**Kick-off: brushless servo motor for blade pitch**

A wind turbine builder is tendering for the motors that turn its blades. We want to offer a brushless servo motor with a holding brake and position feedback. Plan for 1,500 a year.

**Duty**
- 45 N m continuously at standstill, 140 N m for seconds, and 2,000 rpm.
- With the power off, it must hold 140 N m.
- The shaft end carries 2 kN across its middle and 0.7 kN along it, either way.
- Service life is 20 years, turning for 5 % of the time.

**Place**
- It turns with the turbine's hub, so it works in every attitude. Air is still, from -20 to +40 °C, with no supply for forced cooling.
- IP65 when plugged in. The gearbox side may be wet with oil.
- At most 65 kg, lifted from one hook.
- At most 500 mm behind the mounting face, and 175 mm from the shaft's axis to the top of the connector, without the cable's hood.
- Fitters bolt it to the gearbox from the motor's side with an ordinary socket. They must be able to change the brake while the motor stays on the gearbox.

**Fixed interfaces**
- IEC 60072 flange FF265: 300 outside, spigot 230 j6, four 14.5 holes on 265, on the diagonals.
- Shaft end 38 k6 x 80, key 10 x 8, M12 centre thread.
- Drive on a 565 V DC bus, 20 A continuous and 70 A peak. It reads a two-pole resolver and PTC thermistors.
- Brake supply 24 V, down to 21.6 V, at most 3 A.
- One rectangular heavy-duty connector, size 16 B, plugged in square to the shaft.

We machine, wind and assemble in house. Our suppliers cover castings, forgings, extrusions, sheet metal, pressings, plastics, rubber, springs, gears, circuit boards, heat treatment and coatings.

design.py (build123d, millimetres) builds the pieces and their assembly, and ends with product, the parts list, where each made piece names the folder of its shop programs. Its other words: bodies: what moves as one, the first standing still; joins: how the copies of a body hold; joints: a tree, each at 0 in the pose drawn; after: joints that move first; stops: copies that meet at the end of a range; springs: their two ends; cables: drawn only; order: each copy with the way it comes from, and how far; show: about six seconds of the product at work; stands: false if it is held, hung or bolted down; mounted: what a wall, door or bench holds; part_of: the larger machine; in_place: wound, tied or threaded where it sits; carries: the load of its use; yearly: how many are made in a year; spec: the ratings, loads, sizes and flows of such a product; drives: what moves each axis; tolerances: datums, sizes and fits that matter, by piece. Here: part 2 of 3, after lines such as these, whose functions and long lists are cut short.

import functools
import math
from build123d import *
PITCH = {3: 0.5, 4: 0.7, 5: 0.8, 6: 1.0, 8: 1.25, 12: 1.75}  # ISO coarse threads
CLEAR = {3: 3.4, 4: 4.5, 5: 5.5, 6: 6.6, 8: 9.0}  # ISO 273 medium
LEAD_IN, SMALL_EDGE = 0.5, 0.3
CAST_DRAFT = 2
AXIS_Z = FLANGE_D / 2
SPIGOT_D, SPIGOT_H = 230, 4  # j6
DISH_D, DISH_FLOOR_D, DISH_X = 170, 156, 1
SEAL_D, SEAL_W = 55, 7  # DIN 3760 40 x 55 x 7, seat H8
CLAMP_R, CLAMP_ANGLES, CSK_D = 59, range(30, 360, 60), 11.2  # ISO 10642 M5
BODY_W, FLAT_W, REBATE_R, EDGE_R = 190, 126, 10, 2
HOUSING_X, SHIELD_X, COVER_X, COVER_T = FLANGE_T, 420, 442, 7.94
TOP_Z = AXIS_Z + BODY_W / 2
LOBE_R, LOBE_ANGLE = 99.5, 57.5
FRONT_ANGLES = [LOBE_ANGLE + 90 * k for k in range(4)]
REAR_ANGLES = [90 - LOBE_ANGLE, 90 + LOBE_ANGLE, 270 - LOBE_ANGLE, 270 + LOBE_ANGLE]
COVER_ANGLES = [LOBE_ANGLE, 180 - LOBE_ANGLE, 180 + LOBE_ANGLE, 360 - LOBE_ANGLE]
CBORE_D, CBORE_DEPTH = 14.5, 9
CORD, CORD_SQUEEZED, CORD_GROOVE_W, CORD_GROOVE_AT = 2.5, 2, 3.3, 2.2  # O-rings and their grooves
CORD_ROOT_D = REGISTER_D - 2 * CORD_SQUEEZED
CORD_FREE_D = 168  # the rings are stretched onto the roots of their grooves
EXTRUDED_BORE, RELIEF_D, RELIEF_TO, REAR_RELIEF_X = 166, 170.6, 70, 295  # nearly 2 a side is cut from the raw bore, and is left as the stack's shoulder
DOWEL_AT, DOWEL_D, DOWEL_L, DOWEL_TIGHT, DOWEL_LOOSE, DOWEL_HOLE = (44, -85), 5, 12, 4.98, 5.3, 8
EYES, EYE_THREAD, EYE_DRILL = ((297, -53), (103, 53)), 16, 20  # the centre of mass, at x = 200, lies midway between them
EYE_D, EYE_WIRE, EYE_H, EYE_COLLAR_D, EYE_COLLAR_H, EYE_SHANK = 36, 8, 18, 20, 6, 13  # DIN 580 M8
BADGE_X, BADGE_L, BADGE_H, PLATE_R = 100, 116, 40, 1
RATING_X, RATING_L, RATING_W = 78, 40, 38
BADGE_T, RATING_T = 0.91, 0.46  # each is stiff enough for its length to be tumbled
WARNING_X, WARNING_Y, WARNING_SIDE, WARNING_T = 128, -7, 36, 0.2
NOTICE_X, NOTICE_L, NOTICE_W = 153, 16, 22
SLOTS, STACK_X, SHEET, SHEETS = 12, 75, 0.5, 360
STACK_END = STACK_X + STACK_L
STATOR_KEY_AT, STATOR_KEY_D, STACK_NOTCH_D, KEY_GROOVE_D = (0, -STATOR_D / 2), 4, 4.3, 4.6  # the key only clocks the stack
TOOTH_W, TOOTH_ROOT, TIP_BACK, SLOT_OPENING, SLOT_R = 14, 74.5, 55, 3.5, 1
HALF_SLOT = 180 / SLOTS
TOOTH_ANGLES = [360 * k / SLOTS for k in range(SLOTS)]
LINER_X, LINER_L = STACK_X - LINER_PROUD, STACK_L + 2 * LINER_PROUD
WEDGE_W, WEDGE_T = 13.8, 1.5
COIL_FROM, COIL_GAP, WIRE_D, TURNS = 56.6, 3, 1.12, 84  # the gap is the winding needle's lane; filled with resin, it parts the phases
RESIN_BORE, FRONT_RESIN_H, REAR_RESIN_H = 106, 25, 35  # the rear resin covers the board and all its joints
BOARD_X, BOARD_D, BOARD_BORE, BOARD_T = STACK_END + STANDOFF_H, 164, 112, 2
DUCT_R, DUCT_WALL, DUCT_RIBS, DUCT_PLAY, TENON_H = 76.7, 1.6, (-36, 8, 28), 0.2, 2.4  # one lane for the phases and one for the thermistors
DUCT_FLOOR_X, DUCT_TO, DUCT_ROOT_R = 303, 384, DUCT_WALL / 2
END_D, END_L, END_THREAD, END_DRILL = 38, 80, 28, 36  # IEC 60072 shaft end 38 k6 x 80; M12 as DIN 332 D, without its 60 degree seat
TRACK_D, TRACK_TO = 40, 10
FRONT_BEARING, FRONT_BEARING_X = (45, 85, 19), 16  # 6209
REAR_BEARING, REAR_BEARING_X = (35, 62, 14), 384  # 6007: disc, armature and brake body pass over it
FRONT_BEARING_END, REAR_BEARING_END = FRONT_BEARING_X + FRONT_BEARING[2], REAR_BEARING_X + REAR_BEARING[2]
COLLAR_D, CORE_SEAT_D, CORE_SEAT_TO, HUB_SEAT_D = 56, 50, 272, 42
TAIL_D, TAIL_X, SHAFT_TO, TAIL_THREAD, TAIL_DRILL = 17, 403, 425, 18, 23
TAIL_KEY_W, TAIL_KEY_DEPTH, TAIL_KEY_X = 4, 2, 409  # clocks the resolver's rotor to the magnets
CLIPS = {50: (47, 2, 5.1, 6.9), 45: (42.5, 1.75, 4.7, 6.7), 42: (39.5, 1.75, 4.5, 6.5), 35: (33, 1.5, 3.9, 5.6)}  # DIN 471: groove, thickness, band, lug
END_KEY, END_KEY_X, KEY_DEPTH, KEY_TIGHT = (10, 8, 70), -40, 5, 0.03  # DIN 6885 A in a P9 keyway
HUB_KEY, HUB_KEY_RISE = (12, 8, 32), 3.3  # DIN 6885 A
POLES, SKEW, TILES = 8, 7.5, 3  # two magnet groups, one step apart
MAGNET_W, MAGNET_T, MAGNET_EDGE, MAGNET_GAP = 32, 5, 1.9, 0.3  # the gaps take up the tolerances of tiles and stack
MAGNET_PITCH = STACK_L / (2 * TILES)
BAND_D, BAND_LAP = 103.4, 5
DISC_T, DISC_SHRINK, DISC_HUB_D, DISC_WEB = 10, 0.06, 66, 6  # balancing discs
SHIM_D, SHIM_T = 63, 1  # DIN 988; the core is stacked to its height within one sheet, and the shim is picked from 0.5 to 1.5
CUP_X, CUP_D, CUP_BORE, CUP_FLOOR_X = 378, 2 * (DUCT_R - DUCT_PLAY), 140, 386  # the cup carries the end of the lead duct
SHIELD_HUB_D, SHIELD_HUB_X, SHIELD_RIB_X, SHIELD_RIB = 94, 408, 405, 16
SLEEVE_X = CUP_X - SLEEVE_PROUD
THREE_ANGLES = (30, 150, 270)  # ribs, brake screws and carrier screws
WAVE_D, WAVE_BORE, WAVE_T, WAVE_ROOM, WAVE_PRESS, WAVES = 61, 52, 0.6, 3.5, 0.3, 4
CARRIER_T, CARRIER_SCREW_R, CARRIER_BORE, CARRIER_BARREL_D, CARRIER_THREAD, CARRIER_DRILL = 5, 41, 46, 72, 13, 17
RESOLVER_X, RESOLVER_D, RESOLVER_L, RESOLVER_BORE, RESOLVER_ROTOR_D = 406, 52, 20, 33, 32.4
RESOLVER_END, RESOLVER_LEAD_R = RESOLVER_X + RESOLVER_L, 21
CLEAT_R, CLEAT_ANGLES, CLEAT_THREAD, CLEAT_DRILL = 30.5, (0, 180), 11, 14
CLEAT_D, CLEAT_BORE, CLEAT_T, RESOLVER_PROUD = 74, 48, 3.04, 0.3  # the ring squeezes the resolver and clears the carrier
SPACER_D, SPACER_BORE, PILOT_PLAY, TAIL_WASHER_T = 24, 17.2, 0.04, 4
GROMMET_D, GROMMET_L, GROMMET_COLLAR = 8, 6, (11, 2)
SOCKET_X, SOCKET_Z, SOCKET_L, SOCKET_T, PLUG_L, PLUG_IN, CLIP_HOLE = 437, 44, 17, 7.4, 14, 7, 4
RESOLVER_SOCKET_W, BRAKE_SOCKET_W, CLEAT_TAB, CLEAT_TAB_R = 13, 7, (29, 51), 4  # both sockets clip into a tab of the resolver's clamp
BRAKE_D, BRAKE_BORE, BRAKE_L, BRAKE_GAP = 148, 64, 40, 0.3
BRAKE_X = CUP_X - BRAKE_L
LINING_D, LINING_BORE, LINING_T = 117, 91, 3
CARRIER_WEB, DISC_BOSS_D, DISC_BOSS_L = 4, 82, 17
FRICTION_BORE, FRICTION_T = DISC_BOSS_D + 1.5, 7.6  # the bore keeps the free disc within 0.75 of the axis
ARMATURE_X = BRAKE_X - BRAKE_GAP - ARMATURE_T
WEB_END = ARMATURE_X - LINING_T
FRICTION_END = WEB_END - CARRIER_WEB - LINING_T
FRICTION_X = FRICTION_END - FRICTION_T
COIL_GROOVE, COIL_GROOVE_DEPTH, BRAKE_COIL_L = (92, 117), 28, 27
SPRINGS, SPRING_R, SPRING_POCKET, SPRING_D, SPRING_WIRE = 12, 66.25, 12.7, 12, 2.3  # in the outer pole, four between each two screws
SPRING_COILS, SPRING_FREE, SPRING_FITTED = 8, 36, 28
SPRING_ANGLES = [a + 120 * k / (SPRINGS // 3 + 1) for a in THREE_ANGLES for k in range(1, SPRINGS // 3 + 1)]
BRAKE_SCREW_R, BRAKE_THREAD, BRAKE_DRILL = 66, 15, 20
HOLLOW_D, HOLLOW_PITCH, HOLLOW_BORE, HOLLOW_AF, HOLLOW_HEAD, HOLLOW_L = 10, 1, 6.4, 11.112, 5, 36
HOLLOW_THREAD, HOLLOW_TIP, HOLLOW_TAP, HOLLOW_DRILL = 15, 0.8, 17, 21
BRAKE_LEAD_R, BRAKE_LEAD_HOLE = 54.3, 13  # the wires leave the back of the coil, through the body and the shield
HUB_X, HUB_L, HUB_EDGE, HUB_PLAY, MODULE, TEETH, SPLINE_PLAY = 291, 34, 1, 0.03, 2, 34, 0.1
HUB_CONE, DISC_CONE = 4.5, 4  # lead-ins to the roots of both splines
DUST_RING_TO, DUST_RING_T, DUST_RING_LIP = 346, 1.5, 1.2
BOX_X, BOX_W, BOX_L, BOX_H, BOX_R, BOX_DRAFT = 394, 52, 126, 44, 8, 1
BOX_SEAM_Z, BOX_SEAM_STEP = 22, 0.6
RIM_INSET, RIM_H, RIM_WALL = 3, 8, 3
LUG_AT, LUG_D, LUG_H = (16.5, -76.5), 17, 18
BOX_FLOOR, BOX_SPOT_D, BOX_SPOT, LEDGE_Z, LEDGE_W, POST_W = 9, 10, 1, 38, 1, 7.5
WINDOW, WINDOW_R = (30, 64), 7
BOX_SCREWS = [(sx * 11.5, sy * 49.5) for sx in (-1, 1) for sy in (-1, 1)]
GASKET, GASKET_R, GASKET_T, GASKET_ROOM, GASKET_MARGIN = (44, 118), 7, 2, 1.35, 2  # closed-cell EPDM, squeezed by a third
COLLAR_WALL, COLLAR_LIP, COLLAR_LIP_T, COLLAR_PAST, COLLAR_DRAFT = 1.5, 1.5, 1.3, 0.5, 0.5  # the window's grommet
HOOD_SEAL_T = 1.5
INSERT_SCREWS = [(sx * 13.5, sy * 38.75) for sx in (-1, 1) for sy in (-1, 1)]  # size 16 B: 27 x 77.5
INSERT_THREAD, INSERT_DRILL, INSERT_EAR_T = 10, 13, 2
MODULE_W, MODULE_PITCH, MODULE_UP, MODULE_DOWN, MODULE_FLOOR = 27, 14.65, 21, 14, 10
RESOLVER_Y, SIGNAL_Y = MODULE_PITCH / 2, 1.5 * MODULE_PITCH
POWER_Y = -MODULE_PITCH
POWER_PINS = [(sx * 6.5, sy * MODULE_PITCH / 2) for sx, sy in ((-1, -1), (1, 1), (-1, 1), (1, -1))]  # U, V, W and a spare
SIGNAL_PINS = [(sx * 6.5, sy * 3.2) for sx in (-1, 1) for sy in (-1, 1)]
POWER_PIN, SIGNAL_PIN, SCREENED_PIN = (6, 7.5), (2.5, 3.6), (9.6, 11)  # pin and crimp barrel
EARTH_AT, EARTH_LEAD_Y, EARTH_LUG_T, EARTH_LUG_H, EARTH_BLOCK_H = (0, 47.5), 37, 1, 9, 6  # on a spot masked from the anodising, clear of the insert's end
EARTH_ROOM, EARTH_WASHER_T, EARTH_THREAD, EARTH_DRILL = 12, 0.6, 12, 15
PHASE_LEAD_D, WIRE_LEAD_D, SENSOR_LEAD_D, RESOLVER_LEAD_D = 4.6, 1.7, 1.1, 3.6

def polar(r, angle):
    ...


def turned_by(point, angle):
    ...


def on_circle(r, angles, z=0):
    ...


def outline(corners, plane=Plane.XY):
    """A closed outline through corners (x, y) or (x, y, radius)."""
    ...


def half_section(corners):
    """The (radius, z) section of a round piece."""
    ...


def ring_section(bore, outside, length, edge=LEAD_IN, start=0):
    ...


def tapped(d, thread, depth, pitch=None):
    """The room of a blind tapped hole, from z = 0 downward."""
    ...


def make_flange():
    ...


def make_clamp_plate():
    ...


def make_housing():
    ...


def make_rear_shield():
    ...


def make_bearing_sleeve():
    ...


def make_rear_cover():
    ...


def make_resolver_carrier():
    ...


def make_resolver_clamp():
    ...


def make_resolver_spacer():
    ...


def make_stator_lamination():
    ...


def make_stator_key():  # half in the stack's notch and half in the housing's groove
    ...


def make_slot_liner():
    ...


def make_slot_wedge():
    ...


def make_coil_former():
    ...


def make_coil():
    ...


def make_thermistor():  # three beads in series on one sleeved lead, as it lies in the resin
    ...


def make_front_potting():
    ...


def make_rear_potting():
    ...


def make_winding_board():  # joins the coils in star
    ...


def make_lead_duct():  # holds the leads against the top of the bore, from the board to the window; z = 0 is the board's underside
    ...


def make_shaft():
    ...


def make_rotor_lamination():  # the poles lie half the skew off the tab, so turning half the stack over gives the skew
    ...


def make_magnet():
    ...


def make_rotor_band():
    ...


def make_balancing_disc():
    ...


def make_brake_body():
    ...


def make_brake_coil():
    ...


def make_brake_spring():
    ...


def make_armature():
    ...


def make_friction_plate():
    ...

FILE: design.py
def make_hollow_screw():  # sets the brake's gap and guides the armature
    r, bore = HOLLOW_D / 2, HOLLOW_BORE / 2
    with BuildPart() as screw:
        with BuildSketch():
            RegularPolygon(HOLLOW_AF / 2, 6, major_radius=False)
        extrude(amount=HOLLOW_HEAD)
        revolve(half_section([(0, HOLLOW_HEAD), (r, HOLLOW_HEAD), (r, HOLLOW_L - HOLLOW_TIP), (r - HOLLOW_TIP, HOLLOW_L), (0, HOLLOW_L)]), Axis.Z)
        Hole(bore)
    return screw.part


def spline_tooth(play, root, tip, points=3):
    """One flank of a 20 degree involute tooth that points along x, from the root to the tip, grown by play."""
    pitch_r, pressure = MODULE * TEETH / 2, math.radians(20)
    base = pitch_r * math.cos(pressure)

    def half_angle(r):
        roll = math.acos(base / max(r, base))
        return math.degrees((math.pi * MODULE / 4 + play) / pitch_r + math.tan(pressure) - pressure - math.tan(roll) + roll)

    return [polar(r, -half_angle(r)) for r in [root + (tip - root) * k / (points - 1) for k in range(points)]]


def spline_sketch(play, root, tip):
    flank = spline_tooth(play, root, tip)
    back = [(x, -y) for x, y in reversed(flank)]
    with BuildSketch() as sketch:
        with BuildLine():
            for a in [360 * k / TEETH for k in range(TEETH)]:
                ThreePointArc(*[turned_by(p, a) for p in flank])
                RadiusArc(turned_by(flank[-1], a), turned_by(back[0], a), -tip)
                ThreePointArc(*[turned_by(p, a) for p in back])
                RadiusArc(turned_by(back[-1], a), turned_by(flank[0], a + 360 / TEETH), -root)
        make_face()
    return sketch.sketch


HUB_ROOT_R, HUB_TIP_R = MODULE * (TEETH / 2 - 1.25), MODULE * (TEETH / 2 + 1)
DISC_SPLINE = (SPLINE_PLAY, MODULE * (TEETH / 2 - 0.7), MODULE * (TEETH / 2 + 1.2))


def make_brake_hub():
    r, R, e = (HUB_SEAT_D + HUB_PLAY) / 2, HUB_TIP_R + 0.01, HUB_EDGE
    with BuildPart() as hub:
        extrude(spline_sketch(0, HUB_ROOT_R, HUB_TIP_R), HUB_L, dir=(0, 0, 1))
        revolve(half_section([(r + e, 0), (R - e, 0), (R, e), (R, HUB_L - HUB_CONE), (R - HUB_CONE - 0.1, HUB_L),
                              (r + e, HUB_L), (r, HUB_L - e), (r, e)]), Axis.Z, mode=Mode.INTERSECT)
        with BuildSketch():
            Rectangle(HUB_SEAT_D / 2 + HUB_KEY_RISE, HUB_KEY[0], align=(Align.MIN, Align.CENTER))
        extrude(amount=HUB_L, mode=Mode.SUBTRACT)
    return hub.part


def brake_disc_outside():
    """From the boss's face to the back of the web."""
    boss, rim, web, e = DISC_BOSS_D / 2, LINING_D / 2, DISC_BOSS_L - CARRIER_WEB, LEAD_IN
    return [(boss - e, 0), (boss, e), (boss, web), (rim, web), (rim, DISC_BOSS_L)]


def make_brake_disc():
    tips = DISC_SPLINE[1]
    with BuildPart() as disc:
        revolve(half_section([(0, DISC_CONE + 1), (tips - 1, DISC_CONE + 1), (tips + DISC_CONE, 0), *brake_disc_outside(), (0, DISC_BOSS_L)]), Axis.Z)
        extrude(spline_sketch(*DISC_SPLINE), DISC_BOSS_L, dir=(0, 0, 1), mode=Mode.SUBTRACT)
    return disc.part


def make_lining():
    with BuildPart() as lining:
        revolve(ring_section(LINING_BORE, LINING_D, LINING_T, 0), Axis.Z)
    return lining.part


def make_dust_ring():  # drawn as it sits, stretched by 3.5%; its two lips grip the rim of the friction plate
    r, R, end = BRAKE_D / 2 - 0.1, BRAKE_D / 2 + DUST_RING_T, DUST_RING_TO - FRICTION_X
    lip, t = BRAKE_D / 2 - DUST_RING_LIP, DUST_RING_T
    with BuildPart() as ring:
        revolve(half_section([(lip, -t), (R - t, -t), (R, 0), (R, end), (r, end), (r, FRICTION_T + 2 * t), (lip, FRICTION_T + t), (lip, FRICTION_T),
                              (r, FRICTION_T), (r, 0), (lip, 0)]), Axis.Z)
    return ring.part


# ---- Connector; built as it stands on the motor
def lug_places():
    return [LUG_AT, (-LUG_AT[0], -LUG_AT[1])]


def box_outside(stock=0):
    """Body with its seam, lugs and rim, drafted both ways from the shoulder."""
    inset = BOX_SEAM_STEP + (BOX_H - BOX_SEAM_Z) * math.tan(math.radians(BOX_DRAFT))
    with BuildPart() as box:
        with BuildSketch(Plane.XY.offset(BOX_H)):
            RectangleRounded(BOX_W, BOX_L, BOX_R)
        extrude(amount=BOX_SEAM_Z - BOX_H, taper=BOX_DRAFT)
        with BuildSketch(Plane.XY.offset(BOX_SEAM_Z)):
            RectangleRounded(BOX_W - 2 * inset, BOX_L - 2 * inset, BOX_R - inset)
        extrude(amount=-BOX_SEAM_Z - stock, taper=BOX_DRAFT)
        with BuildSketch(Plane.XY.offset(BOX_H)):
            for x, y in lug_places():
                SlotCenterPoint((x, y - math.copysign(LUG_D, y) * 0.8), (x, y), LUG_D)
        extrude(amount=-LUG_H, taper=BOX_DRAFT)
        with BuildSketch(Plane.XY.offset(BOX_H)):
            RectangleRounded(BOX_W - 2 * RIM_INSET, BOX_L - 2 * RIM_INSET, BOX_R - 1)
        extrude(amount=RIM_H, taper=CAST_DRAFT)
    return box.part


def window_corners(margin):
    """The opening round the housing's window, with a bay for the earth lug."""
    w, l, r = WINDOW[0] / 2 + margin, WINDOW[1] / 2 + margin, WINDOW_R + margin / 2
    bay, end = EARTH_ROOM / 2, EARTH_AT[1] + EARTH_ROOM / 2
    side = [(w, -l, r), (w, l, r), (bay, l, 1.5), (bay, end, bay - 0.5)]
    return side + [(-x, y, radius) for x, y, radius in reversed(side)]


def box_room(stock=0):
    """Mouth, well with four posts for the insert, and the window for the leads."""
    w, l = (size - 2 * (RIM_INSET + RIM_WALL) for size in (BOX_W, BOX_L))
    step = 2 * (LEDGE_W + 0.1)
    with BuildPart() as room:
        with BuildSketch(Plane.XY.offset(LEDGE_Z)) as plan:
            RectangleRounded(w - step, l - step, 4)
            for x, y in INSERT_SCREWS:
                SlotCenterPoint((x * 1.5, y), (x, y), POST_W, mode=Mode.SUBTRACT)
            fillet([v for v in plan.vertices() if abs(v.X) > (w - step) / 2 - 0.1 and abs(v.Y) < l / 2 - 8], 2.4)
        extrude(amount=BOX_FLOOR - LEDGE_Z, taper=CAST_DRAFT)
        fillet(room.edges().group_by(Axis.Z)[0], 1)
        with BuildSketch(Plane.XY.offset(BOX_H + RIM_H)):
            RectangleRounded(w, l, 4.5)
        extrude(amount=LEDGE_Z - BOX_H - RIM_H, taper=CAST_DRAFT)
        with BuildSketch(Plane.XY.offset(BOX_FLOOR)):
            add(outline(window_corners(0.5)))
        extrude(amount=-BOX_FLOOR - stock, taper=CAST_DRAFT)
    return room.part


def make_connector_box():
    with BuildPart() as box:
        add(box_outside())
        add(box_room(), mode=Mode.SUBTRACT)
        with BuildSketch():
            RectangleRounded(GASKET[0] + 1, GASKET[1] + 1, GASKET_R)
        extrude(amount=GASKET_ROOM, mode=Mode.SUBTRACT)
        with Locations(*[(x, y, BOX_FLOOR + 2) for x, y in BOX_SCREWS]):
            CounterBoreHole(CLEAR[5] / 2, BOX_SPOT_D / 2, 2 + BOX_SPOT, 2 * BOX_FLOOR)
        with Locations(*[(x, y, LEDGE_Z) for x, y in INSERT_SCREWS]):
            add(tapped(3, INSERT_THREAD, INSERT_DRILL), mode=Mode.SUBTRACT)
        with Locations(*[(x, y, BOX_H) for x, y in lug_places()]):
            Hole(6 / 2, 2 * LUG_H)
    return box.part


def make_box_gasket():
    with BuildPart() as gasket:
        with BuildSketch():
            RectangleRounded(*GASKET, GASKET_R)
            add(outline(window_corners(GASKET_MARGIN)), mode=Mode.SUBTRACT)
            with Locations(*BOX_SCREWS):
                Circle(CLEAR[5] / 2, mode=Mode.SUBTRACT)
        extrude(amount=GASKET_T)
    return gasket.part


def window_plug(margin, lip=0):
    """The window's shape, grown by margin, from the top of the lip to just inside the housing's bore."""
    with BuildPart() as plug:
        with BuildSketch(Plane.XY.offset(COLLAR_LIP_T)):
            RectangleRounded(WINDOW[0] + 2 * margin, WINDOW[1] + 2 * margin, WINDOW_R + margin)
        extrude(amount=-BODY_W / 4, taper=COLLAR_DRAFT)
        if lip:
            with BuildSketch():
                RectangleRounded(WINDOW[0] + 2 * lip, WINDOW[1] + 2 * lip, WINDOW_R + lip)
            extrude(amount=COLLAR_LIP_T)
        with Locations((0, 0, -BODY_W / 2)):
            Cylinder(RELIEF_D / 2 - COLLAR_PAST, BOX_W, rotation=(0, 90, 0), mode=Mode.SUBTRACT)
    return plug.part


def make_window_grommet():  # keeps the leads off the window's edges; the box traps its lip
    with BuildPart() as grommet:
        add(window_plug(0, COLLAR_LIP))
        add(window_plug(-COLLAR_WALL), mode=Mode.SUBTRACT)
    return grommet.part


def make_hood_seal():
    with BuildPart() as seal:
        with BuildSketch():
            RectangleRounded(BOX_W - 0.4, BOX_L - 0.4, BOX_R)
            RectangleRounded(BOX_W - 2 * RIM_INSET, BOX_L - 2 * RIM_INSET, BOX_R - 1, mode=Mode.SUBTRACT)
        extrude(amount=HOOD_SEAL_T)
    return seal.part


def make_insert_frame():
    length = 4 * MODULE_PITCH
    with BuildPart() as frame:
        Box(MODULE_W + 4, length + 7, 14)
        with BuildSketch():
            RectangleRounded(34, 84.5, 2)
        extrude(amount=INSERT_EAR_T)
        with BuildSketch():
            RectangleRounded(20, 74, 1.5)
        extrude(amount=MODULE_UP)
        with BuildSketch(), Locations((0, EARTH_LEAD_Y - 3)):
            Rectangle(10, 13)
        extrude(amount=-EARTH_BLOCK_H)
        Box(MODULE_W, length, 3 * MODULE_UP, mode=Mode.SUBTRACT)
        with Locations(*INSERT_SCREWS):
            Hole(CLEAR[3] / 2)
        with Locations((0, 0, MODULE_UP)), GridLocations(8, 74, 2, 2):
            Box(2, 4, 30, mode=Mode.SUBTRACT)
        with Locations((0, 0, MODULE_UP)), GridLocations(1, length + 7, 1, 2):
            Hole(2, 12)
    return frame.part


def contact_module(places, barrel, width=1):
    with BuildPart() as module:
        with BuildSketch(Plane.XY.offset(-MODULE_DOWN)):
            RectangleRounded(MODULE_W, width * MODULE_PITCH, 0.6)
        extrude(amount=MODULE_DOWN + MODULE_UP)
        with BuildSketch(Plane.XY.offset(MODULE_FLOOR)), Locations(*places):
            Circle(barrel / 2 + 0.8)
        extrude(amount=MODULE_UP, mode=Mode.SUBTRACT)
        with Locations(*places):
            Hole(barrel / 2)
    return module.part


def contact(pin, barrel):
    tip = MODULE_UP - 1.5
    with BuildPart() as part:
        revolve(half_section([(0, -MODULE_DOWN), (barrel / 2, -MODULE_DOWN), (barrel / 2, MODULE_FLOOR), (pin / 2, MODULE_FLOOR),
                              (pin / 2, tip - 0.8), (pin / 2 - 0.8, tip), (0, tip)]), Axis.Z)
    return part.part


def make_power_module():
    return contact_module(POWER_PINS, POWER_PIN[1], 2)


def make_resolver_module():
    return contact_module([(0, 0)], SCREENED_PIN[1])


def make_signal_module():
    return contact_module(SIGNAL_PINS, SIGNAL_PIN[1])


def make_power_contact():
    return contact(*POWER_PIN)


def make_signal_contact():
    return contact(*SIGNAL_PIN)


def make_resolver_contact():  # eight poles in a screen
    with BuildPart() as screened:
        add(contact(*SCREENED_PIN))
        with BuildSketch(Plane.XY.offset(MODULE_FLOOR + 2)):
            Circle(SCREENED_PIN[0] / 2 - 1.1)
            with PolarLocations(2.5, 8):
                Circle(0.5, mode=Mode.SUBTRACT)
        extrude(amount=MODULE_UP, mode=Mode.SUBTRACT)
    return screened.part


def make_earth_lug():
    reach = EARTH_LEAD_Y - EARTH_AT[1]
    with BuildPart() as lug:
        with BuildSketch():
            Circle(5)
            SlotCenterPoint((0, reach / 2), (0, reach), 5)
        extrude(amount=EARTH_LUG_T)
        with BuildSketch(), Locations((0, reach)):
            Circle(2.8)
        extrude(amount=EARTH_LUG_H)
        Hole(5.3 / 2)
    return lug.part


# ---- Plates on the housing, left blank
def plate(length, width, thickness):
    with BuildPart() as blank:
        with BuildSketch():
            RectangleRounded(length, width, PLATE_R)
        extrude(amount=thickness)
    return blank.part


def make_badge():
    return plate(BADGE_L, BADGE_H, BADGE_T)


def make_rating_plate():
    return plate(RATING_L, RATING_W, RATING_T)


def warning_corners():
    return [(*polar(WARNING_SIDE / math.sqrt(3), a), 2) for a in (0, 120, 240)]


def make_warning_label():
    with BuildPart() as label:
        extrude(outline(warning_corners()), WARNING_T)
    return label.part


def make_notice_label():
    with BuildPart() as label:
        with BuildSketch():
            RectangleRounded(NOTICE_L, NOTICE_W, PLATE_R)
        extrude(amount=WARNING_T)
    return label.part


# ---- Bought parts
def bearing_rings(bore, outside, width, ball):
    """Inner ring; outer ring with its balls and two seals."""
    middle, mid = (bore + outside) / 4, width / 2
    land, shoulder = middle - 0.31 * ball, middle + 0.35 * ball
    with BuildPart() as inner:
        revolve(half_section([(bore / 2, 0, 1), (land, 0), (land, width), (bore / 2, width, 1)]), Axis.Z)
        with Locations((0, 0, mid)):
            Torus(middle, ball / 2 + 0.03, mode=Mode.SUBTRACT)
    with BuildPart() as outer:
        revolve(half_section([(shoulder, 0), (outside / 2, 0, 1), (outside / 2, width, 1), (shoulder, width), (shoulder, width - 0.5), (land + 0.1, width - 0.5),
                              (land + 0.1, width - 1.7), (shoulder, width - 1.7), (shoulder, 1.7), (land + 0.1, 1.7), (land + 0.1, 0.5), (shoulder, 0.5)]), Axis.Z)
        with Locations((0, 0, mid)):
            Torus(middle, ball / 2)
    return inner.part, outer.part


def make_front_bearing_inner():
    return bearing_rings(*FRONT_BEARING, 12)[0]


def make_front_bearing_outer():
    return bearing_rings(*FRONT_BEARING, 12)[1]


def make_rear_bearing_inner():
    return bearing_rings(*REAR_BEARING, 8)[0]


def make_rear_bearing_outer():
    return bearing_rings(*REAR_BEARING, 8)[1]


def circlip(shaft):
    groove, thickness, band, lug = CLIPS[shaft]
    r = groove / 2
    with BuildPart() as clip:
        with BuildSketch():
            with Locations((band / 5, 0)):
                Circle(r + band * 0.8)
            with Locations(*[(-r - lug / 2 + 1, side * 4.5) for side in (-1, 1)]):
                RectangleRounded(lug, 6, 1.5)
                Circle(1.25, mode=Mode.SUBTRACT)
            Circle(r, mode=Mode.SUBTRACT)
            with Locations((-r, 0)):
                Rectangle(2 * lug, 3, mode=Mode.SUBTRACT)
        extrude(amount=thickness)
    return clip.part


def make_front_circlip():
    return circlip(FRONT_BEARING[0])


def make_core_circlip():
    return circlip(CORE_SEAT_D)


def make_hub_circlip():
    return circlip(HUB_SEAT_D)


def make_rear_circlip():
    return circlip(REAR_BEARING[0])


def key(width, height, length):
    with BuildPart() as part:
        with BuildSketch(Plane((0, 0, 0), (0, 0, 1), (1, 0, 0))):
            SlotOverall(length, width)
        extrude(amount=height)
        chamfer(part.edges().group_by(Axis.X)[0] + part.edges().group_by(Axis.X)[-1], 0.4)
    return part.part


def make_output_key():
    return key(*END_KEY)


def make_hub_key():
    return key(*HUB_KEY)


def make_wave_spring():
    swing = (WAVE_ROOM + WAVE_PRESS - WAVE_T) / 2
    rims = [Edge.make_spline([Vector(*polar(d / 2, a), swing * (1 + math.cos(math.radians(WAVES * a)))) for a in range(0, 360, 9)], periodic=True)
            for d in (WAVE_BORE, WAVE_D)]
    with BuildPart() as spring:
        add(Solid.extrude(Face.make_surface_from_curves(*rims), (0, 0, WAVE_T)))
    return spring.part


def make_shaft_seal():  # z = 0 is the closed back with the dust lip; the open side and the oil lip face the gearbox
    r, R = TRACK_D / 2, SEAL_D / 2 + 0.1
    with BuildPart() as seal:
        revolve(half_section([(r - 0.1, 0), (R - 0.4, 0), (R, 0.8), (R, SEAL_W - 0.4), (R - 0.4, SEAL_W), (R - 1.8, SEAL_W), (R - 1.8, 2), (r + 2.4, 2),
                              (r + 2.4, 6), (r + 0.8, 6), (r - 0.2, 5), (r + 1, 2.4), (r + 1, 1.2), (r - 0.1, 0.4)]), Axis.Z)
    return seal.part


def o_ring(bore):
    with BuildPart() as ring:
        Torus((bore + CORD) / 2, CORD / 2)
    return ring.part


def make_o_ring():  # drawn as it sits, stretched
    return o_ring(CORD_ROOT_D)


def make_grommet():
    r, (collar, height) = GROMMET_D / 2 + 0.15, GROMMET_COLLAR
    with BuildPart() as grommet:
        revolve(half_section([(RESOLVER_LEAD_D / 2, height), (collar / 2, height, 0.8), (collar / 2, 0), (r, 0), (r, 1 - GROMMET_L),
                              (r - 0.6, -GROMMET_L), (RESOLVER_LEAD_D / 2, -GROMMET_L)]), Axis.Z)
    return grommet.part


def make_resolver_stator():
    with BuildPart() as stator:
        revolve(ring_section(RESOLVER_BORE, RESOLVER_D, RESOLVER_L, 0.3), Axis.Z)
    return stator.part


def make_resolver_rotor():  # its nib lies in the keyway of the shaft's tail
    with BuildPart() as rotor:
        revolve(ring_section(TAIL_D + 0.03, RESOLVER_ROTOR_D, RESOLVER_L, 0.3), Axis.Z)
        with BuildSketch(Plane.XY.offset(TAIL_KEY_X + TAIL_KEY_W - RESOLVER_X)), Locations((TAIL_D / 2, 0)):
            Rectangle(2 * TAIL_KEY_DEPTH - 0.6, TAIL_KEY_W - 0.04)
        extrude(amount=SHAFT_TO - TAIL_KEY_X - TAIL_KEY_W)
    return rotor.part


def plug_section(width, play=0):
    """The nose of a plug with its key; plug and socket lie along y, and z = 0 is the face that the socket clips to."""
    with BuildSketch(Plane((0, SOCKET_L / 2 - PLUG_IN, SOCKET_X - RESOLVER_END - CLEAT_T), (1, 0, 0), (0, 1, 0))) as section:
        Rectangle(width - 2.4 + play, SOCKET_T - 2.4 + play)
        with Locations((0, -SOCKET_T / 2 + 1.2)):
            Rectangle(1.4 + play, 1 + play)
    return section.sketch


def socket(width):
    height = SOCKET_X - RESOLVER_END - CLEAT_T
    with BuildPart() as part:
        with Locations((0, 0, height)):
            Box(width, SOCKET_L, SOCKET_T)
        Box(BRAKE_SOCKET_W - 1, SOCKET_L / 2, height, align=(Align.CENTER, Align.CENTER, Align.MIN))
        Cylinder(CLIP_HOLE / 2 + 0.04, CLEAT_T + 1.5, align=(Align.CENTER, Align.CENTER, Align.MAX))
        chamfer(part.edges().group_by(Axis.Z)[0], LEAD_IN)
        extrude(plug_section(width, 0.1), PLUG_IN, mode=Mode.SUBTRACT)
    return part.part


def plug(width):
    with BuildPart() as part:
        extrude(plug_section(width), PLUG_IN)
        with Locations((0, SOCKET_L / 2, SOCKET_X - RESOLVER_END - CLEAT_T)):
            Box(width - 1, PLUG_L - PLUG_IN, SOCKET_T - 1, align=(Align.CENTER, Align.MIN, Align.CENTER))
    return part.part


def make_resolver_socket():
    return socket(RESOLVER_SOCKET_W)


def make_resolver_plug():
    return plug(RESOLVER_SOCKET_W)


def make_brake_socket():
    return socket(BRAKE_SOCKET_W)


def make_brake_plug():
    return plug(BRAKE_SOCKET_W)


def make_lifting_eye():
    with BuildPart() as eye:
        revolve(half_section([(0, -EYE_SHANK), (3.4, -EYE_SHANK), (4, 0.6 - EYE_SHANK), (4, 0), (EYE_COLLAR_D / 2, 0),
                              (EYE_COLLAR_D / 2, EYE_COLLAR_H / 2, 1), (5, EYE_COLLAR_H), (0, EYE_COLLAR_H)]), Axis.Z)
        with Locations((0, 0, EYE_H)):
            Torus((EYE_D - EYE_WIRE) / 2, EYE_WIRE / 2, rotation=(90, 0, 90))
    return eye.part


def screw(head, d, length, socket=None):
    """A head's half section on a plain shank, with its hexagon socket (across flats, floor)."""
    with BuildPart() as part:
        revolve(half_section([*head, (d / 2, 0.6 - length), (d / 2 - 0.6, -length), (0, -length)]), Axis.Z)
        with BuildSketch(Plane.XY.offset(socket[1])):
            RegularPolygon(socket[0] / 2, 6, major_radius=False)
        extrude(amount=d, mode=Mode.SUBTRACT)
    return part.part


def cap_screw(d, length):
    across, key_size = {3: (5.5, 2.5), 4: (7, 3), 5: (8.5, 4), 6: (10, 5), 8: (13, 6)}[d]
    return screw([(0, d), (across / 2 - d / 10, d), (across / 2, 0.9 * d), (across / 2, 0), (d / 2, 0)], d, length, (key_size, 0.45 * d))


def countersunk_screw(length):
    return screw([(0, 0), (CSK_D / 2, 0), (2.5, 2.5 - CSK_D / 2)], 5, length, (3, -2.2))


def washer(bore, outside, thickness):
    with BuildPart() as part:
        revolve(ring_section(bore, outside, thickness, 0), Axis.Z)
    return part.part


def make_flange_screw():
    return cap_screw(8, 35)


def make_shield_screw():
    return cap_screw(8, 30)


def make_clamp_screw():
    return countersunk_screw(40)


def make_cover_screw():
    return countersunk_screw(20)


def make_brake_screw():
    return cap_screw(6, 80)


def make_carrier_screw():
    return cap_screw(5, 16)


def make_box_screw():
    return cap_screw(5, 20)


def make_resolver_screw():
    return cap_screw(8, 20)


def make_cleat_screw():
    return cap_screw(4, 12)


def make_earth_screw():
    return cap_screw(5, 12)


def make_insert_screw():
    return cap_screw(3, 10)


def make_resolver_washer():
    return washer(8.4, 23, TAIL_WASHER_T)


def make_core_shim():
    return washer(CORE_SEAT_D + 0.1, SHIM_D, SHIM_T)


def make_earth_washer():
    return washer(5.3, 10, EARTH_WASHER_T)


def make_dowel():
    with BuildPart() as dowel:
        Cylinder(DOWEL_D / 2, DOWEL_L, align=(Align.CENTER, Align.CENTER, Align.MIN))
        chamfer(dowel.edges().filter_by(GeomType.CIRCLE), LEAD_IN)
    return dowel.part


# ---- Places in the motor
def at(x, angle=0, r=0):
    """On the shaft's axis at x, turned by angle from the far side upward, and r outward."""
    return Location(Plane((x, 0, AXIS_Z), (0, 1, 0), (1, 0, 0))) * Rot(0, 0, angle) * Pos(r, 0)


def facing_front(x, angle=0, r=0):
    return at(x, angle, r) * Rot(180, 0, 0)


def in_box(x=0, y=0, z=0):
    return Pos(BOX_X + x, y, TOP_Z + z)


MAGNET_PLACES = [(STACK_X + row * MAGNET_PITCH + MAGNET_GAP / 2, (SKEW if row < TILES else -SKEW) / 2 + 360 * pole / POLES) for row in range(2 * TILES) for pole in range(POLES)]
POWER_PLACES = [(x, POWER_Y + y) for x, y in POWER_PINS[:3]]
SIGNAL_PLACES = [(x, SIGNAL_Y + y) for x, y in SIGNAL_PINS]  # thermistors, brake + and -
CORD_X = CORD_GROOVE_AT + CORD_GROOVE_W / 2

if __name__ == "__main__":
    stator_lamination, rotor_lamination, magnet, coil, former = make_stator_lamination(), make_rotor_lamination(), make_magnet(), make_coil(), make_coil_former()
    liner, wedge, disc, lining, spring = make_slot_liner(), make_slot_wedge(), make_balancing_disc(), make_lining(), make_brake_spring()
    ring, dowel, hub_clip = make_o_ring(), make_dowel(), make_hub_circlip()
    assembly = Compound(children=[
        at(HOUSING_X) * make_housing(),  # Housing-1
        at(0) * make_flange(),  # Flange-1
        at(SHIELD_X) * make_rear_shield(),  # Rear shield-1
        at(COVER_X) * make_rear_cover(),  # Rear cover-1
        *[at(x - DOWEL_L / 2) * Pos(*DOWEL_AT) * dowel for x in (HOUSING_X, SHIELD_X)],  # Dowel
        *[at(x) * ring for x in (HOUSING_X + CORD_X, SHIELD_X - CORD_X, COVER_X - CORD_SQUEEZED + CORD / 2)],  # O-ring
        *[facing_front(CBORE_DEPTH - SPIGOT_H, a, LOBE_R) * make_flange_screw() for a in FRONT_ANGLES],  # Flange screw
        *[at(COVER_X - CBORE_DEPTH, a, LOBE_R) * make_shield_screw() for a in REAR_ANGLES],  # Shield screw
        *[at(COVER_X + COVER_T, a, LOBE_R) * make_cover_screw() for a in COVER_ANGLES],  # Cover screw
        *[Pos(x, y, TOP_Z) * make_lifting_eye() for x, y in EYES],  # Lifting eye
        Pos(BADGE_X, -BODY_W / 2, AXIS_Z) * Rot(90, 0, 0) * make_badge(),  # Badge-1
        Pos(RATING_X, 0, TOP_Z) * make_rating_plate(),  # Rating plate-1
        Pos(WARNING_X, WARNING_Y, TOP_Z) * Rot(0, 0, 90) * make_warning_label(),  # Warning label-1
        Pos(NOTICE_X, 0, TOP_Z) * make_notice_label(),  # Notice label-1
        *[at(STACK_X + k * SHEET) * stator_lamination for k in range(SHEETS)],  # Stator lamination
        at(STACK_X) * Pos(*STATOR_KEY_AT) * make_stator_key(),  # Stator key-1
        *[at(LINER_X, a + HALF_SLOT) * liner for a in TOOTH_ANGLES],  # Slot liner
        *[at(LINER_X, a + HALF_SLOT, TIP_BACK + WEDGE_T / 2) * wedge for a in TOOTH_ANGLES],  # Slot wedge
        *[facing_front(STACK_X, a) * former for a in TOOTH_ANGLES],  # Coil former
        *[at(STACK_END, a) * former for a in TOOTH_ANGLES],  # Coil former
        *[at(STACK_X, a) * coil for a in TOOTH_ANGLES],  # Coil
        at(STACK_END) * make_thermistor(),  # Thermistor-1
        facing_front(STACK_X) * make_front_potting(),  # Front potting-1
        at(STACK_END) * make_rear_potting(),  # Rear potting-1
        at(BOARD_X) * make_winding_board(),  # Winding board-1
        at(BOARD_X) * make_lead_duct(),  # Lead duct-1
        at(0) * make_shaft(),  # Shaft-1
        at(END_KEY_X, 0, END_D / 2 - KEY_DEPTH) * make_output_key(),  # Output key-1
        *[at(STACK_X + k * SHEET) * rotor_lamination for k in range(SHEETS // 2)],  # Rotor lamination
        *[facing_front(STACK_X + (k + 1) * SHEET) * rotor_lamination for k in range(SHEETS // 2, SHEETS)],  # Rotor lamination
        *[at(x, a) * magnet for x, a in MAGNET_PLACES],  # Magnet
        *[place * disc for place in (facing_front(STACK_X), at(STACK_END))],  # Balancing disc
        at(STACK_END + DISC_T) * make_core_shim(),  # Core shim-1
        at(STACK_END + DISC_T + SHIM_T) * make_core_circlip(),  # Core circlip-1
        at(STACK_X - BAND_LAP) * make_rotor_band(),  # Rotor band-1
        facing_front(DISH_X + SEAL_W) * make_shaft_seal(),  # Shaft seal-1
        at(FRONT_BEARING_X) * make_front_bearing_inner(),  # Front bearing inner-1
        at(FRONT_BEARING_X) * make_front_bearing_outer(),  # Front bearing outer-1
        facing_front(FRONT_BEARING_X) * make_front_circlip(),  # Front circlip-1
        at(FRONT_BEARING_END) * make_clamp_plate(),  # Clamp plate-1
        *[facing_front(DISH_X, a, CLAMP_R) * make_clamp_screw() for a in CLAMP_ANGLES],  # Clamp screw

        at(SLEEVE_X) * make_bearing_sleeve(),  # Bearing sleeve-1
        at(REAR_BEARING_X) * make_rear_bearing_inner(),  # Rear bearing inner-1
        at(REAR_BEARING_X) * make_rear_bearing_outer(),  # Rear bearing outer-1
        at(REAR_BEARING_END) * make_rear_circlip(),  # Rear circlip-1
        at(REAR_BEARING_END - WAVE_PRESS / 2) * make_wave_spring(),  # Wave spring-1
        at(BRAKE_X) * make_brake_body(),  # Brake body-1
        at(BRAKE_X + COIL_GROOVE_DEPTH - BRAKE_COIL_L) * make_brake_coil(),  # Brake coil-1
        *[at(BRAKE_X - BRAKE_GAP, a, SPRING_R) * spring for a in SPRING_ANGLES],  # Brake spring
        at(ARMATURE_X) * make_armature(),  # Armature-1
        at(WEB_END - DISC_BOSS_L) * make_brake_disc(),  # Brake disc-1
        *[at(x) * lining for x in (FRICTION_END, WEB_END)],  # Lining
        at(FRICTION_X) * make_friction_plate(),  # Friction plate-1
        *[at(FRICTION_END, a, BRAKE_SCREW_R) * Rot(0, 0, 30) * make_hollow_screw() for a in THREE_ANGLES],  # Hollow screw
        *[facing_front(FRICTION_X, a, BRAKE_SCREW_R) * make_brake_screw() for a in THREE_ANGLES],  # Brake screw
        at(FRICTION_X) * make_dust_ring(),  # Dust ring-1
        at(HUB_X) * make_brake_hub(),  # Brake hub-1
        at(HUB_X + HUB_L / 2, 0, HUB_SEAT_D / 2 - KEY_DEPTH) * make_hub_key(),  # Hub key-1
        *[place * hub_clip for place in (facing_front(HUB_X), at(HUB_X + HUB_L))],  # Hub circlip
        at(SHIELD_HUB_X) * make_resolver_carrier(),  # Resolver carrier-1
        *[at(SHIELD_HUB_X + CARRIER_T, a, CARRIER_SCREW_R) * make_carrier_screw() for a in THREE_ANGLES],  # Carrier screw
        at(TAIL_X) * make_resolver_spacer(),  # Resolver spacer-1
        at(RESOLVER_X) * make_resolver_stator(),  # Resolver stator-1
        at(RESOLVER_X) * make_resolver_rotor(),  # Resolver rotor-1
        at(RESOLVER_END) * make_resolver_washer(),  # Resolver washer-1
        at(RESOLVER_END + TAIL_WASHER_T) * make_resolver_screw(),  # Resolver screw-1
        at(RESOLVER_END) * make_resolver_clamp(),  # Resolver clamp-1
        *[at(RESOLVER_END + CLEAT_T, a, CLEAT_R) * make_cleat_screw() for a in CLEAT_ANGLES],  # Cleat screw
        at(RESOLVER_END + CLEAT_T) * Pos(RESOLVER_Y, SOCKET_Z) * make_resolver_socket(),  # Resolver socket-1
        at(RESOLVER_END + CLEAT_T) * Pos(RESOLVER_Y, SOCKET_Z) * make_resolver_plug(),  # Resolver plug-1
        at(RESOLVER_END + CLEAT_T) * Pos(SIGNAL_Y, SOCKET_Z) * make_brake_socket(),  # Brake socket-1
        at(RESOLVER_END + CLEAT_T) * Pos(SIGNAL_Y, SOCKET_Z) * make_brake_plug(),  # Brake plug-1
        at(CUP_X, 0, BRAKE_LEAD_R) * make_grommet(),  # Grommet-1
        in_box() * make_window_grommet(),  # Window grommet-1
        in_box() * make_box_gasket(),  # Box gasket-1
        in_box() * make_connector_box(),  # Connector box-1
        *[in_box(x, y, BOX_FLOOR - BOX_SPOT) * make_box_screw() for x, y in BOX_SCREWS],  # Box screw
        in_box(*EARTH_AT) * make_earth_lug(),  # Earth lug-1
        in_box(*EARTH_AT, EARTH_LUG_T) * make_earth_washer(),  # Earth washer-1
        in_box(*EARTH_AT, EARTH_LUG_T + EARTH_WASHER_T) * make_earth_screw(),  # Earth screw-1
        in_box(z=BOX_H) * make_hood_seal(),  # Hood seal-1
        in_box(z=LEDGE_Z) * make_insert_frame(),  # Insert frame-1
        in_box(0, POWER_Y, LEDGE_Z) * make_power_module(),  # Power module-1
        in_box(0, RESOLVER_Y, LEDGE_Z) * make_resolver_module(),  # Resolver module-1
        in_box(0, SIGNAL_Y, LEDGE_Z) * make_signal_module(),  # Signal module-1
        *[in_box(x, y, LEDGE_Z) * make_power_contact() for x, y in POWER_PLACES],  # Power contact
        in_box(0, RESOLVER_Y, LEDGE_Z) * make_resolver_contact(),  # Resolver contact-1
        *[in_box(x, y, LEDGE_Z) * make_signal_contact() for x, y in SIGNAL_PLACES],  # Signal contact
        *[in_box(x, y, LEDGE_Z + INSERT_EAR_T) * make_insert_screw() for x, y in INSERT_SCREWS],  # Insert screw
    ])


# ---- The product
def copies(name, count, first=1):
    return [f"{name}-{k}" for k in range(first, first + count)]


def made(name, material, finish, **more):
    return {name: {"folder": name.lower().replace(" ", "_"), "material": material, "finish": finish, **more}}


def bought(name, what, finish=None, material=None, grams=None, **more):
    given = {"bought": what, "finish": finish, "material": material, "grams": grams, **more}
    return {name: {k: v for k, v in given.items() if v is not None}}


FRONT, REAR, ABOVE = [-1, 0, 0], [1, 0, 0], [0, 0, 1]


def put(names, way, travel):
    return {"put": [names] if isinstance(names, str) else names, "from": way, "travel": travel}


def outward(angle):
    return [0, *polar(1, angle)]


def point(x, r=0, angle=0):
    y, z = polar(r, angle)
    return [x, y, AXIS_Z + z]


def cable(d, finish, *stations):
    return {"d": d, "finish": finish, "through": [["frame", list(place), list(way)] for place, way in stations]}


NEARER, CONTACT_Z = [0, -1, 0], TOP_Z + LEDGE_Z - MODULE_DOWN
SOCKET_END_Z, PLUG_END_Z = AXIS_Z + SOCKET_Z - SOCKET_L / 2, AXIS_Z + SOCKET_Z + SOCKET_L / 2 + PLUG_L - PLUG_IN


def through_duct(d, finish, start_x, start, lane, contact):
    """From its start on the stator, onto the duct's floor, into its lane, then up through the window to a contact."""
    bend, r, (x, y) = 3.3 * d, DUCT_R + DUCT_WALL + d / 2 + 0.1, contact
    turn = max(BOX_X + x - bend, BOX_X - WINDOW[0] / 2 - d)
    floor = [(at_x, at_y, AXIS_Z + math.sqrt(r * r - at_y * at_y)) for at_x, at_y in ((DUCT_FLOOR_X + 2, start[0]), (BRAKE_X, lane), (turn, lane))]
    straight = [(at_x, start[0], AXIS_Z + start[1]) for at_x in sorted({start_x, max(start_x, STACK_END + REAR_RESIN_H)})]
    return cable(d, finish, *[(place, REAR) for place in straight + floor], ((turn + bend, lane, floor[-1][2] + bend), ABOVE), ((BOX_X + x, y, CONTACT_Z), ABOVE))


def from_plug(d, finish, y, contact):
    """From a plug under the cover, forward through the shield's passage, then up through the window to a contact."""
    bend, x = 3.2 * d, BOX_X + contact[0]
    z = PLUG_END_Z + bend
    return cable(d, finish, ((SOCKET_X, y, PLUG_END_Z), ABOVE), ((SOCKET_X - bend, y, z), FRONT), ((x + bend, y, z), FRONT),
                 ((x, y, z + bend), ABOVE), ((x, contact[1], CONTACT_Z), ABOVE))


def brake_lead(side, finish):
    """From the back of the coil through grommet and shield, round the resolver's clamp, to the brake's socket."""
    off, bend = side * (WIRE_LEAD_D / 2 + 0.02), 4 * WIRE_LEAD_D
    z, y = AXIS_Z + off, SIGNAL_Y + off
    return cable(WIRE_LEAD_D, finish, ((BRAKE_X + COIL_GROOVE_DEPTH, BRAKE_LEAD_R, z), REAR), ((SOCKET_X - bend, BRAKE_LEAD_R, z), REAR),
                 ((SOCKET_X, BRAKE_LEAD_R - bend, z), NEARER), ((SOCKET_X, y, z + BRAKE_LEAD_R - bend - y), ABOVE), ((SOCKET_X, y, SOCKET_END_Z), ABOVE))


def resolver_lead():
    z = AXIS_Z + math.sqrt(RESOLVER_LEAD_R ** 2 - RESOLVER_Y ** 2)
    return cable(RESOLVER_LEAD_D, "green rubber", ((RESOLVER_END, RESOLVER_Y, z), REAR), ((SOCKET_X, RESOLVER_Y, z + SOCKET_X - RESOLVER_END), ABOVE),
                 ((SOCKET_X, RESOLVER_Y, SOCKET_END_Z), ABOVE))


INSERT = "modular contact insert, size 16 B, 1000 V: frame with earth contact, 70 A module, screened 8-pole module, 16 A module, crimp contacts"
FRONT_UNIT, REAR_UNIT = "deep-groove ball bearing 6209-2RS C3, 45 x 85 x 19", "deep-groove ball bearing 6007-2RS C3, 35 x 62 x 14"
RESOLVER = "frameless resolver 52 x 17 x 20, 2 poles, 7 V 10 kHz"
RESOLVER_CONNECTOR, BRAKE_CONNECTOR = (f"keyed, latching wire-to-wire connector with push-in clip, 3.0 pitch, {n} poles, 5 A, rated 125 C" for n in (8, 2))
STATOR_SHEETS, ROTOR_SHEETS, MAGNETS = copies("Stator lamination", SHEETS), copies("Rotor lamination", SHEETS), copies("Magnet", len(MAGNET_PLACES))
INSERT_PARTS = ["Insert frame-1", "Power module-1", "Resolver module-1", "Signal module-1", *copies("Power contact", 3), "Resolver contact-1", *copies("Signal contact", 4)]
POTTINGS = ["Front potting-1", "Rear potting-1"]
PER_TILE = SHEETS // (2 * TILES)

product = {
    "name": "Brushless servo motor for blade pitch, FF265 flange, 45 N m, with brake and resolver",
    "yearly": 1500,
    "pieces": {
        **made("Housing", "aluminium 6063-T6", "aluminium"),
        **made("Flange", "aluminium A356", "aluminium"),
        **made("Rear shield", "aluminium A356", "aluminium"),
        **made("Rear cover", "aluminium 5052-H32", "#6e1418 paint"),
        **made("Badge", "aluminium 5052-H32", "#6e1418 paint"),
        **made("Rating plate", "aluminium 5052-H32", "#8a3038 paint"),
        **made("Warning label", "PET", "#e0c030 plastic"),
        **made("Notice label", "PET", "#b0686c plastic"),
        **made("Stator lamination", "electrical steel M400-50A", "steel"),
        **made("Stator key", "steel C45", "steel"),
        **made("Slot liner", "PET aramid laminate", "#efe6c8 plastic"),
        **made("Slot wedge", "PPS-GF40", "#8a6a3c plastic"),
        **made("Coil former", "PPS-GF40", "#8a6a3c plastic"),
        **made("Lead duct", "PPS-GF40", "#8a6a3c plastic"),
        **made("Winding board", "FR4", "green plastic"),
        **made("Shaft", "alloy steel 42CrMo4", "steel"),
        **made("Rotor lamination", "electrical steel M400-50A", "steel"),
        **made("Balancing disc", "stainless steel 303", "stainless steel"),
        **made("Clamp plate", "structural steel S355", "zinc steel"),
        **made("Bearing sleeve", "steel C45", "steel"),
        **made("Brake body", "mild steel S235", "zinc steel", threads=[
            {"male": False, "d": HOLLOW_D, "pitch": HOLLOW_PITCH, "from": [x, y, 0], "to": [x, y, HOLLOW_TAP]} for x, y, _ in on_circle(BRAKE_SCREW_R, THREE_ANGLES)]),
        **made("Brake spring", "spring steel", "steel"),
        **made("Armature", "mild steel S235", "blackened steel"),
        **made("Brake disc", "aluminium 7075-T6", "aluminium"),
        **made("Friction plate", "steel C45", "blackened steel"),
        **made("Hollow screw", "alloy steel 42CrMo4", "zinc steel", threads=[
            {"male": True, "d": HOLLOW_D, "pitch": HOLLOW_PITCH, "from": [0, 0, HOLLOW_L - HOLLOW_THREAD], "to": [0, 0, HOLLOW_L]}]),
        **made("Brake hub", "steel C45", "blackened steel"),
        **made("Resolver carrier", "aluminium 6061-T6", "aluminium"),
        **made("Resolver clamp", "structural steel S355", "zinc steel"),
        **made("Resolver spacer", "stainless steel 303", "stainless steel"),
        **made("Connector box", "aluminium A356", "#242426 paint"),
        **made("Box gasket", "foam", "black rubber"),
        **made("Window grommet", "rubber EPDM", "black rubber"),
        **bought("Coil", f"enamelled copper winding wire {WIRE_D}, class 200, {TURNS} turns", "copper", "copper", 335),
        # Each potting's mass holds half of the 410 cm3 that fill the slots.
        **bought("Front potting", "two-part epoxy potting resin, class F", "clear", "epoxy resin", 560),
        **bought("Rear potting", "two-part epoxy potting resin, class F", "clear", "epoxy resin", 660),
        **bought("Thermistor", "triple PTC thermistor 145 C, DIN 44082, beads and lead with reinforced insulation, 4 kV", "blue plastic", "ceramic", 4),
        **bought("Resolver socket", RESOLVER_CONNECTOR, "black plastic", "PA6-GF30 V0", 2),
        **bought("Resolver plug", RESOLVER_CONNECTOR, "black plastic", "PA6-GF30 V0", 1.2),
        **bought("Brake socket", BRAKE_CONNECTOR, "black plastic", "PA6-GF30 V0", 1.2),
        **bought("Brake plug", BRAKE_CONNECTOR, "black plastic", "PA6-GF30 V0", 0.6),
        **bought("Magnet", "NdFeB loaf magnet N38UH, 32 x 29.7 x 5, nickel plated", "nickel", "neodymium", 29),
        **bought("Rotor band", "glass banding tape with resin, class H", "#d9cf9a plastic", "glass fibre", 52),
        **bought("Front bearing inner", FRONT_UNIT, "steel", "bearing steel 100Cr6", 130),
        **bought("Front bearing outer", FRONT_UNIT, "steel", "bearing steel 100Cr6", 290),
        **bought("Rear bearing inner", REAR_UNIT, "steel", "bearing steel 100Cr6", 50),
        **bought("Rear bearing outer", REAR_UNIT, "steel", "bearing steel 100Cr6", 105),
        **bought("Front circlip", "circlip DIN 471 45 x 1.75", "blackened steel", "spring steel", 7.5, flexible=True),
        **bought("Core circlip", "circlip DIN 471 50 x 2", "blackened steel", "spring steel", 10, flexible=True),
        **bought("Core shim", "shim ring DIN 988 50 x 63 x 1", "steel", "steel DC01", 9),
        **bought("Hub circlip", "circlip DIN 471 42 x 1.75", "blackened steel", "spring steel", 6.5, flexible=True),
        **bought("Rear circlip", "circlip DIN 471 35 x 1.5", "blackened steel", "spring steel", 4, flexible=True),
        **bought("Wave spring", "wave spring washer for a 62 bearing bore, 61 x 52 x 0.6, free height 4.8, 180 N at 3.5", "blackened steel", "spring steel", 4, flexible=True),
        **bought("Output key", "parallel key DIN 6885 A 10 x 8 x 70", "steel", "steel C45", 43),
        **bought("Hub key", "parallel key DIN 6885 A 12 x 8 x 32", "steel", "steel C45", 22),
        **bought("Shaft seal", "radial shaft seal DIN 3760 AS 40 x 55 x 7, greased between its lips", "black rubber", "rubber FKM", 14),
        **bought("O-ring", f"ORING {CORD_FREE_D}x{CORD}", "black rubber", "rubber FKM"),
        **bought("Brake coil", "potted brake magnet coil 24 V 60 W, class F, 600 turns of 0.67 wire", "copper", "copper", 700),
        **bought("Lining", "organic friction lining 117 x 91 x 3", "#4a3528 plastic", "friction material", 25),
        **bought("Dust ring", "brake dust ring with two lips, for a 148 brake, free bore 143, 39 wide", "black rubber", "silicone", 35),
        **bought("Resolver stator", RESOLVER, "stainless steel", "steel", 170),
        **bought("Resolver rotor", RESOLVER, "copper", "steel", 75),
        **bought("Grommet", "plug-in cable grommet 3.6 in 8", "black rubber", "rubber EPDM", 0.5),
        **bought("Hood seal", "profile seal for a size 16 connector hood", "black rubber", "rubber NBR", 2),
        **bought("Insert frame", INSERT, "#d8d8d6 paint", "zinc", 60),
        **bought("Power module", INSERT, "#dcdcd8 plastic", "PC V0", 11),
        **bought("Resolver module", INSERT, "#dcdcd8 plastic", "PC V0", 10),
        **bought("Signal module", INSERT, "#dcdcd8 plastic", "PC V0", 12),
        **bought("Power contact", INSERT, "silver", "brass C360", 9),
        **bought("Resolver contact", INSERT, "nickel", "brass C360", 14),
        **bought("Signal contact", INSERT, "silver", "brass C360", 2),
        **bought("Earth lug", "ring cable lug M5, 6 mm2, bent 90 degrees", "tin", "copper", 2),
        **bought("Lifting eye", "lifting eye bolt DIN 580 M8, 140 kg straight, 100 kg to 45 degrees, 70 kg across", "chrome", "steel", 50,
                 threads=[{"male": True, "d": 8, "pitch": PITCH[8], "from": [0, 0, 0], "to": [0, 0, -EYE_SHANK]}]),
        **bought("Flange screw", "ISO4762 M8x35", "stainless steel"),
        **bought("Shield screw", "ISO4762 M8x30", "stainless steel"),
        **bought("Clamp screw", "ISO10642 M5x40", "stainless steel"),
        **bought("Cover screw", "ISO10642 M5x20", "stainless steel"),
        **bought("Brake screw", "ISO4762 M6x80"),
        **bought("Carrier screw", "ISO4762 M5x16"),
        **bought("Box screw", "ISO4762 M5x20"),
        **bought("Resolver screw", "ISO4762 M8x20"),
        **bought("Cleat screw", "ISO4762 M4x12"),
        **bought("Earth screw", "ISO4762 M5x12"),
        **bought("Insert screw", "ISO4762 M3x10"),
        **bought("Resolver washer", "hardened washer DIN 6340 8.4 x 23 x 4", "blackened steel", "steel C45", 11),
        **bought("Earth washer", "serrated lock washer DIN 6798 A 5.3", "zinc steel", "spring steel", 0.3),
        **bought("Dowel", "ISO2338 5x12"),
    },
    "bodies": {
        "frame": ["Housing-1"],
        "rotor": ["Shaft-1", "Output key-1", *ROTOR_SHEETS, *MAGNETS, *copies("Balancing disc", 2), "Core shim-1", "Core circlip-1", "Rotor band-1", "Front bearing inner-1", "Front circlip-1",
                  "Rear bearing inner-1", "Rear circlip-1", "Brake hub-1", "Hub key-1", *copies("Hub circlip", 2), "Brake disc-1", *copies("Lining", 2),
                  "Resolver spacer-1", "Resolver rotor-1", "Resolver washer-1", "Resolver screw-1"],
        "armature": ["Armature-1"],
    },
    "joins": [
        *[[a, b, "glue"] for sheets in (STATOR_SHEETS, ROTOR_SHEETS) for a, b in zip(sheets, sheets[1:])],  # bonding varnish
        *[[name, "Housing-1", "press"] for name in STATOR_SHEETS],  # shrunk in
        *[[ROTOR_SHEETS[k], "Shaft-1", "press"] for k in (0, -1)],
        *[[name, ROTOR_SHEETS[k // POLES * PER_TILE + PER_TILE // 2], "glue"] for k, name in enumerate(MAGNETS)],
        # The formers' pegs are pressed into the stack before the coils are wound.
        *[[f"Coil former-{k + 1}", STATOR_SHEETS[0 if k < SLOTS else -1], "press"] for k in range(2 * SLOTS)],
        # The potting resin bonds liners, coils, thermistors, board, duct and housing; it also fills the slots and the room round the key, where it isn't drawn
        *[[name, "Rear potting-1", "glue"] for name in ("Thermistor-1", "Winding board-1", "Lead duct-1")],
        *[[f"Coil-{k + 1}", other, "glue"] for k in range(SLOTS) for other in (f"Slot liner-{k + 1}", *POTTINGS)],
        *[[name, "Housing-1", "glue"] for name in POTTINGS],
        *[[name, "Winding board-1", "solder"] for name in copies("Coil", SLOTS)],
        *[[name, "Shaft-1", "press"] for name in (*copies("Balancing disc", 2), "Front bearing inner-1", "Rear bearing inner-1", "Output key-1")],
        *[["Rotor band-1", name, "glue"] for name in copies("Balancing disc", 2)],
        *[[name, "Housing-1", "press"] for name in copies("Dowel", 2)],
        *[[name, "Housing-1", "glue"] for name in ("Badge-1", "Rating plate-1", "Warning label-1", "Notice label-1")],
        *[[name, "Brake disc-1", "glue"] for name in copies("Lining", 2)],
        ["Shaft seal-1", "Flange-1", "press"], ["Bearing sleeve-1", "Rear shield-1", "press"], ["Grommet-1", "Brake body-1", "press"],
        *[[name, "Resolver clamp-1", "press"] for name in ("Resolver socket-1", "Brake socket-1")],
        ["Brake coil-1", "Brake body-1", "glue"], ["Dust ring-1", "Brake body-1", "press"], ["Hood seal-1", "Connector box-1", "glue"],
        # The clamp screws' holes lead into the motor, so their heads are bedded in sealant.
        *[[name, "Flange-1", "glue"] for name in copies("Clamp screw", len(CLAMP_ANGLES))],
        # All screws but the earth screw are set with removable thread-locker; it is listed for the one that turns and those that take the brake's torque
        ["Resolver screw-1", "Shaft-1", "glue"], *[[name, "Rear shield-1", "glue"] for name in copies("Brake screw", 3)],
    ],
    "joints": [
        {"name": "brake", "type": "slide", "on": "frame", "moves": "armature", "at": point(ARMATURE_X), "axis": REAR, "range": [0, BRAKE_GAP]},
        {"name": "shaft", "type": "hinge", "on": "frame", "moves": "rotor", "at": point(FRONT_BEARING_X), "axis": REAR, "after": {"brake": BRAKE_GAP}},
    ],
    "stops": [{"joint": "brake", "at": 0, "between": ["Armature-1", "Lining-2"]}, {"joint": "brake", "at": BRAKE_GAP, "between": ["Armature-1", "Brake body-1"]}],
    "springs": [{"copy": f"Brake spring-{k + 1}", "from": ["frame", point(BRAKE_X - BRAKE_GAP + SPRING_FITTED, SPRING_R, a)], "to": ["armature", point(BRAKE_X - BRAKE_GAP, SPRING_R, a)]}
                for k, a in enumerate(SPRING_ANGLES)],
    "drives": [
        {"joint": "shaft", "by": ["Coil-1", "Magnet-1"], "rated": 45, "peak": 140, "speed": 2000 * 6, "brake": True},
    ],
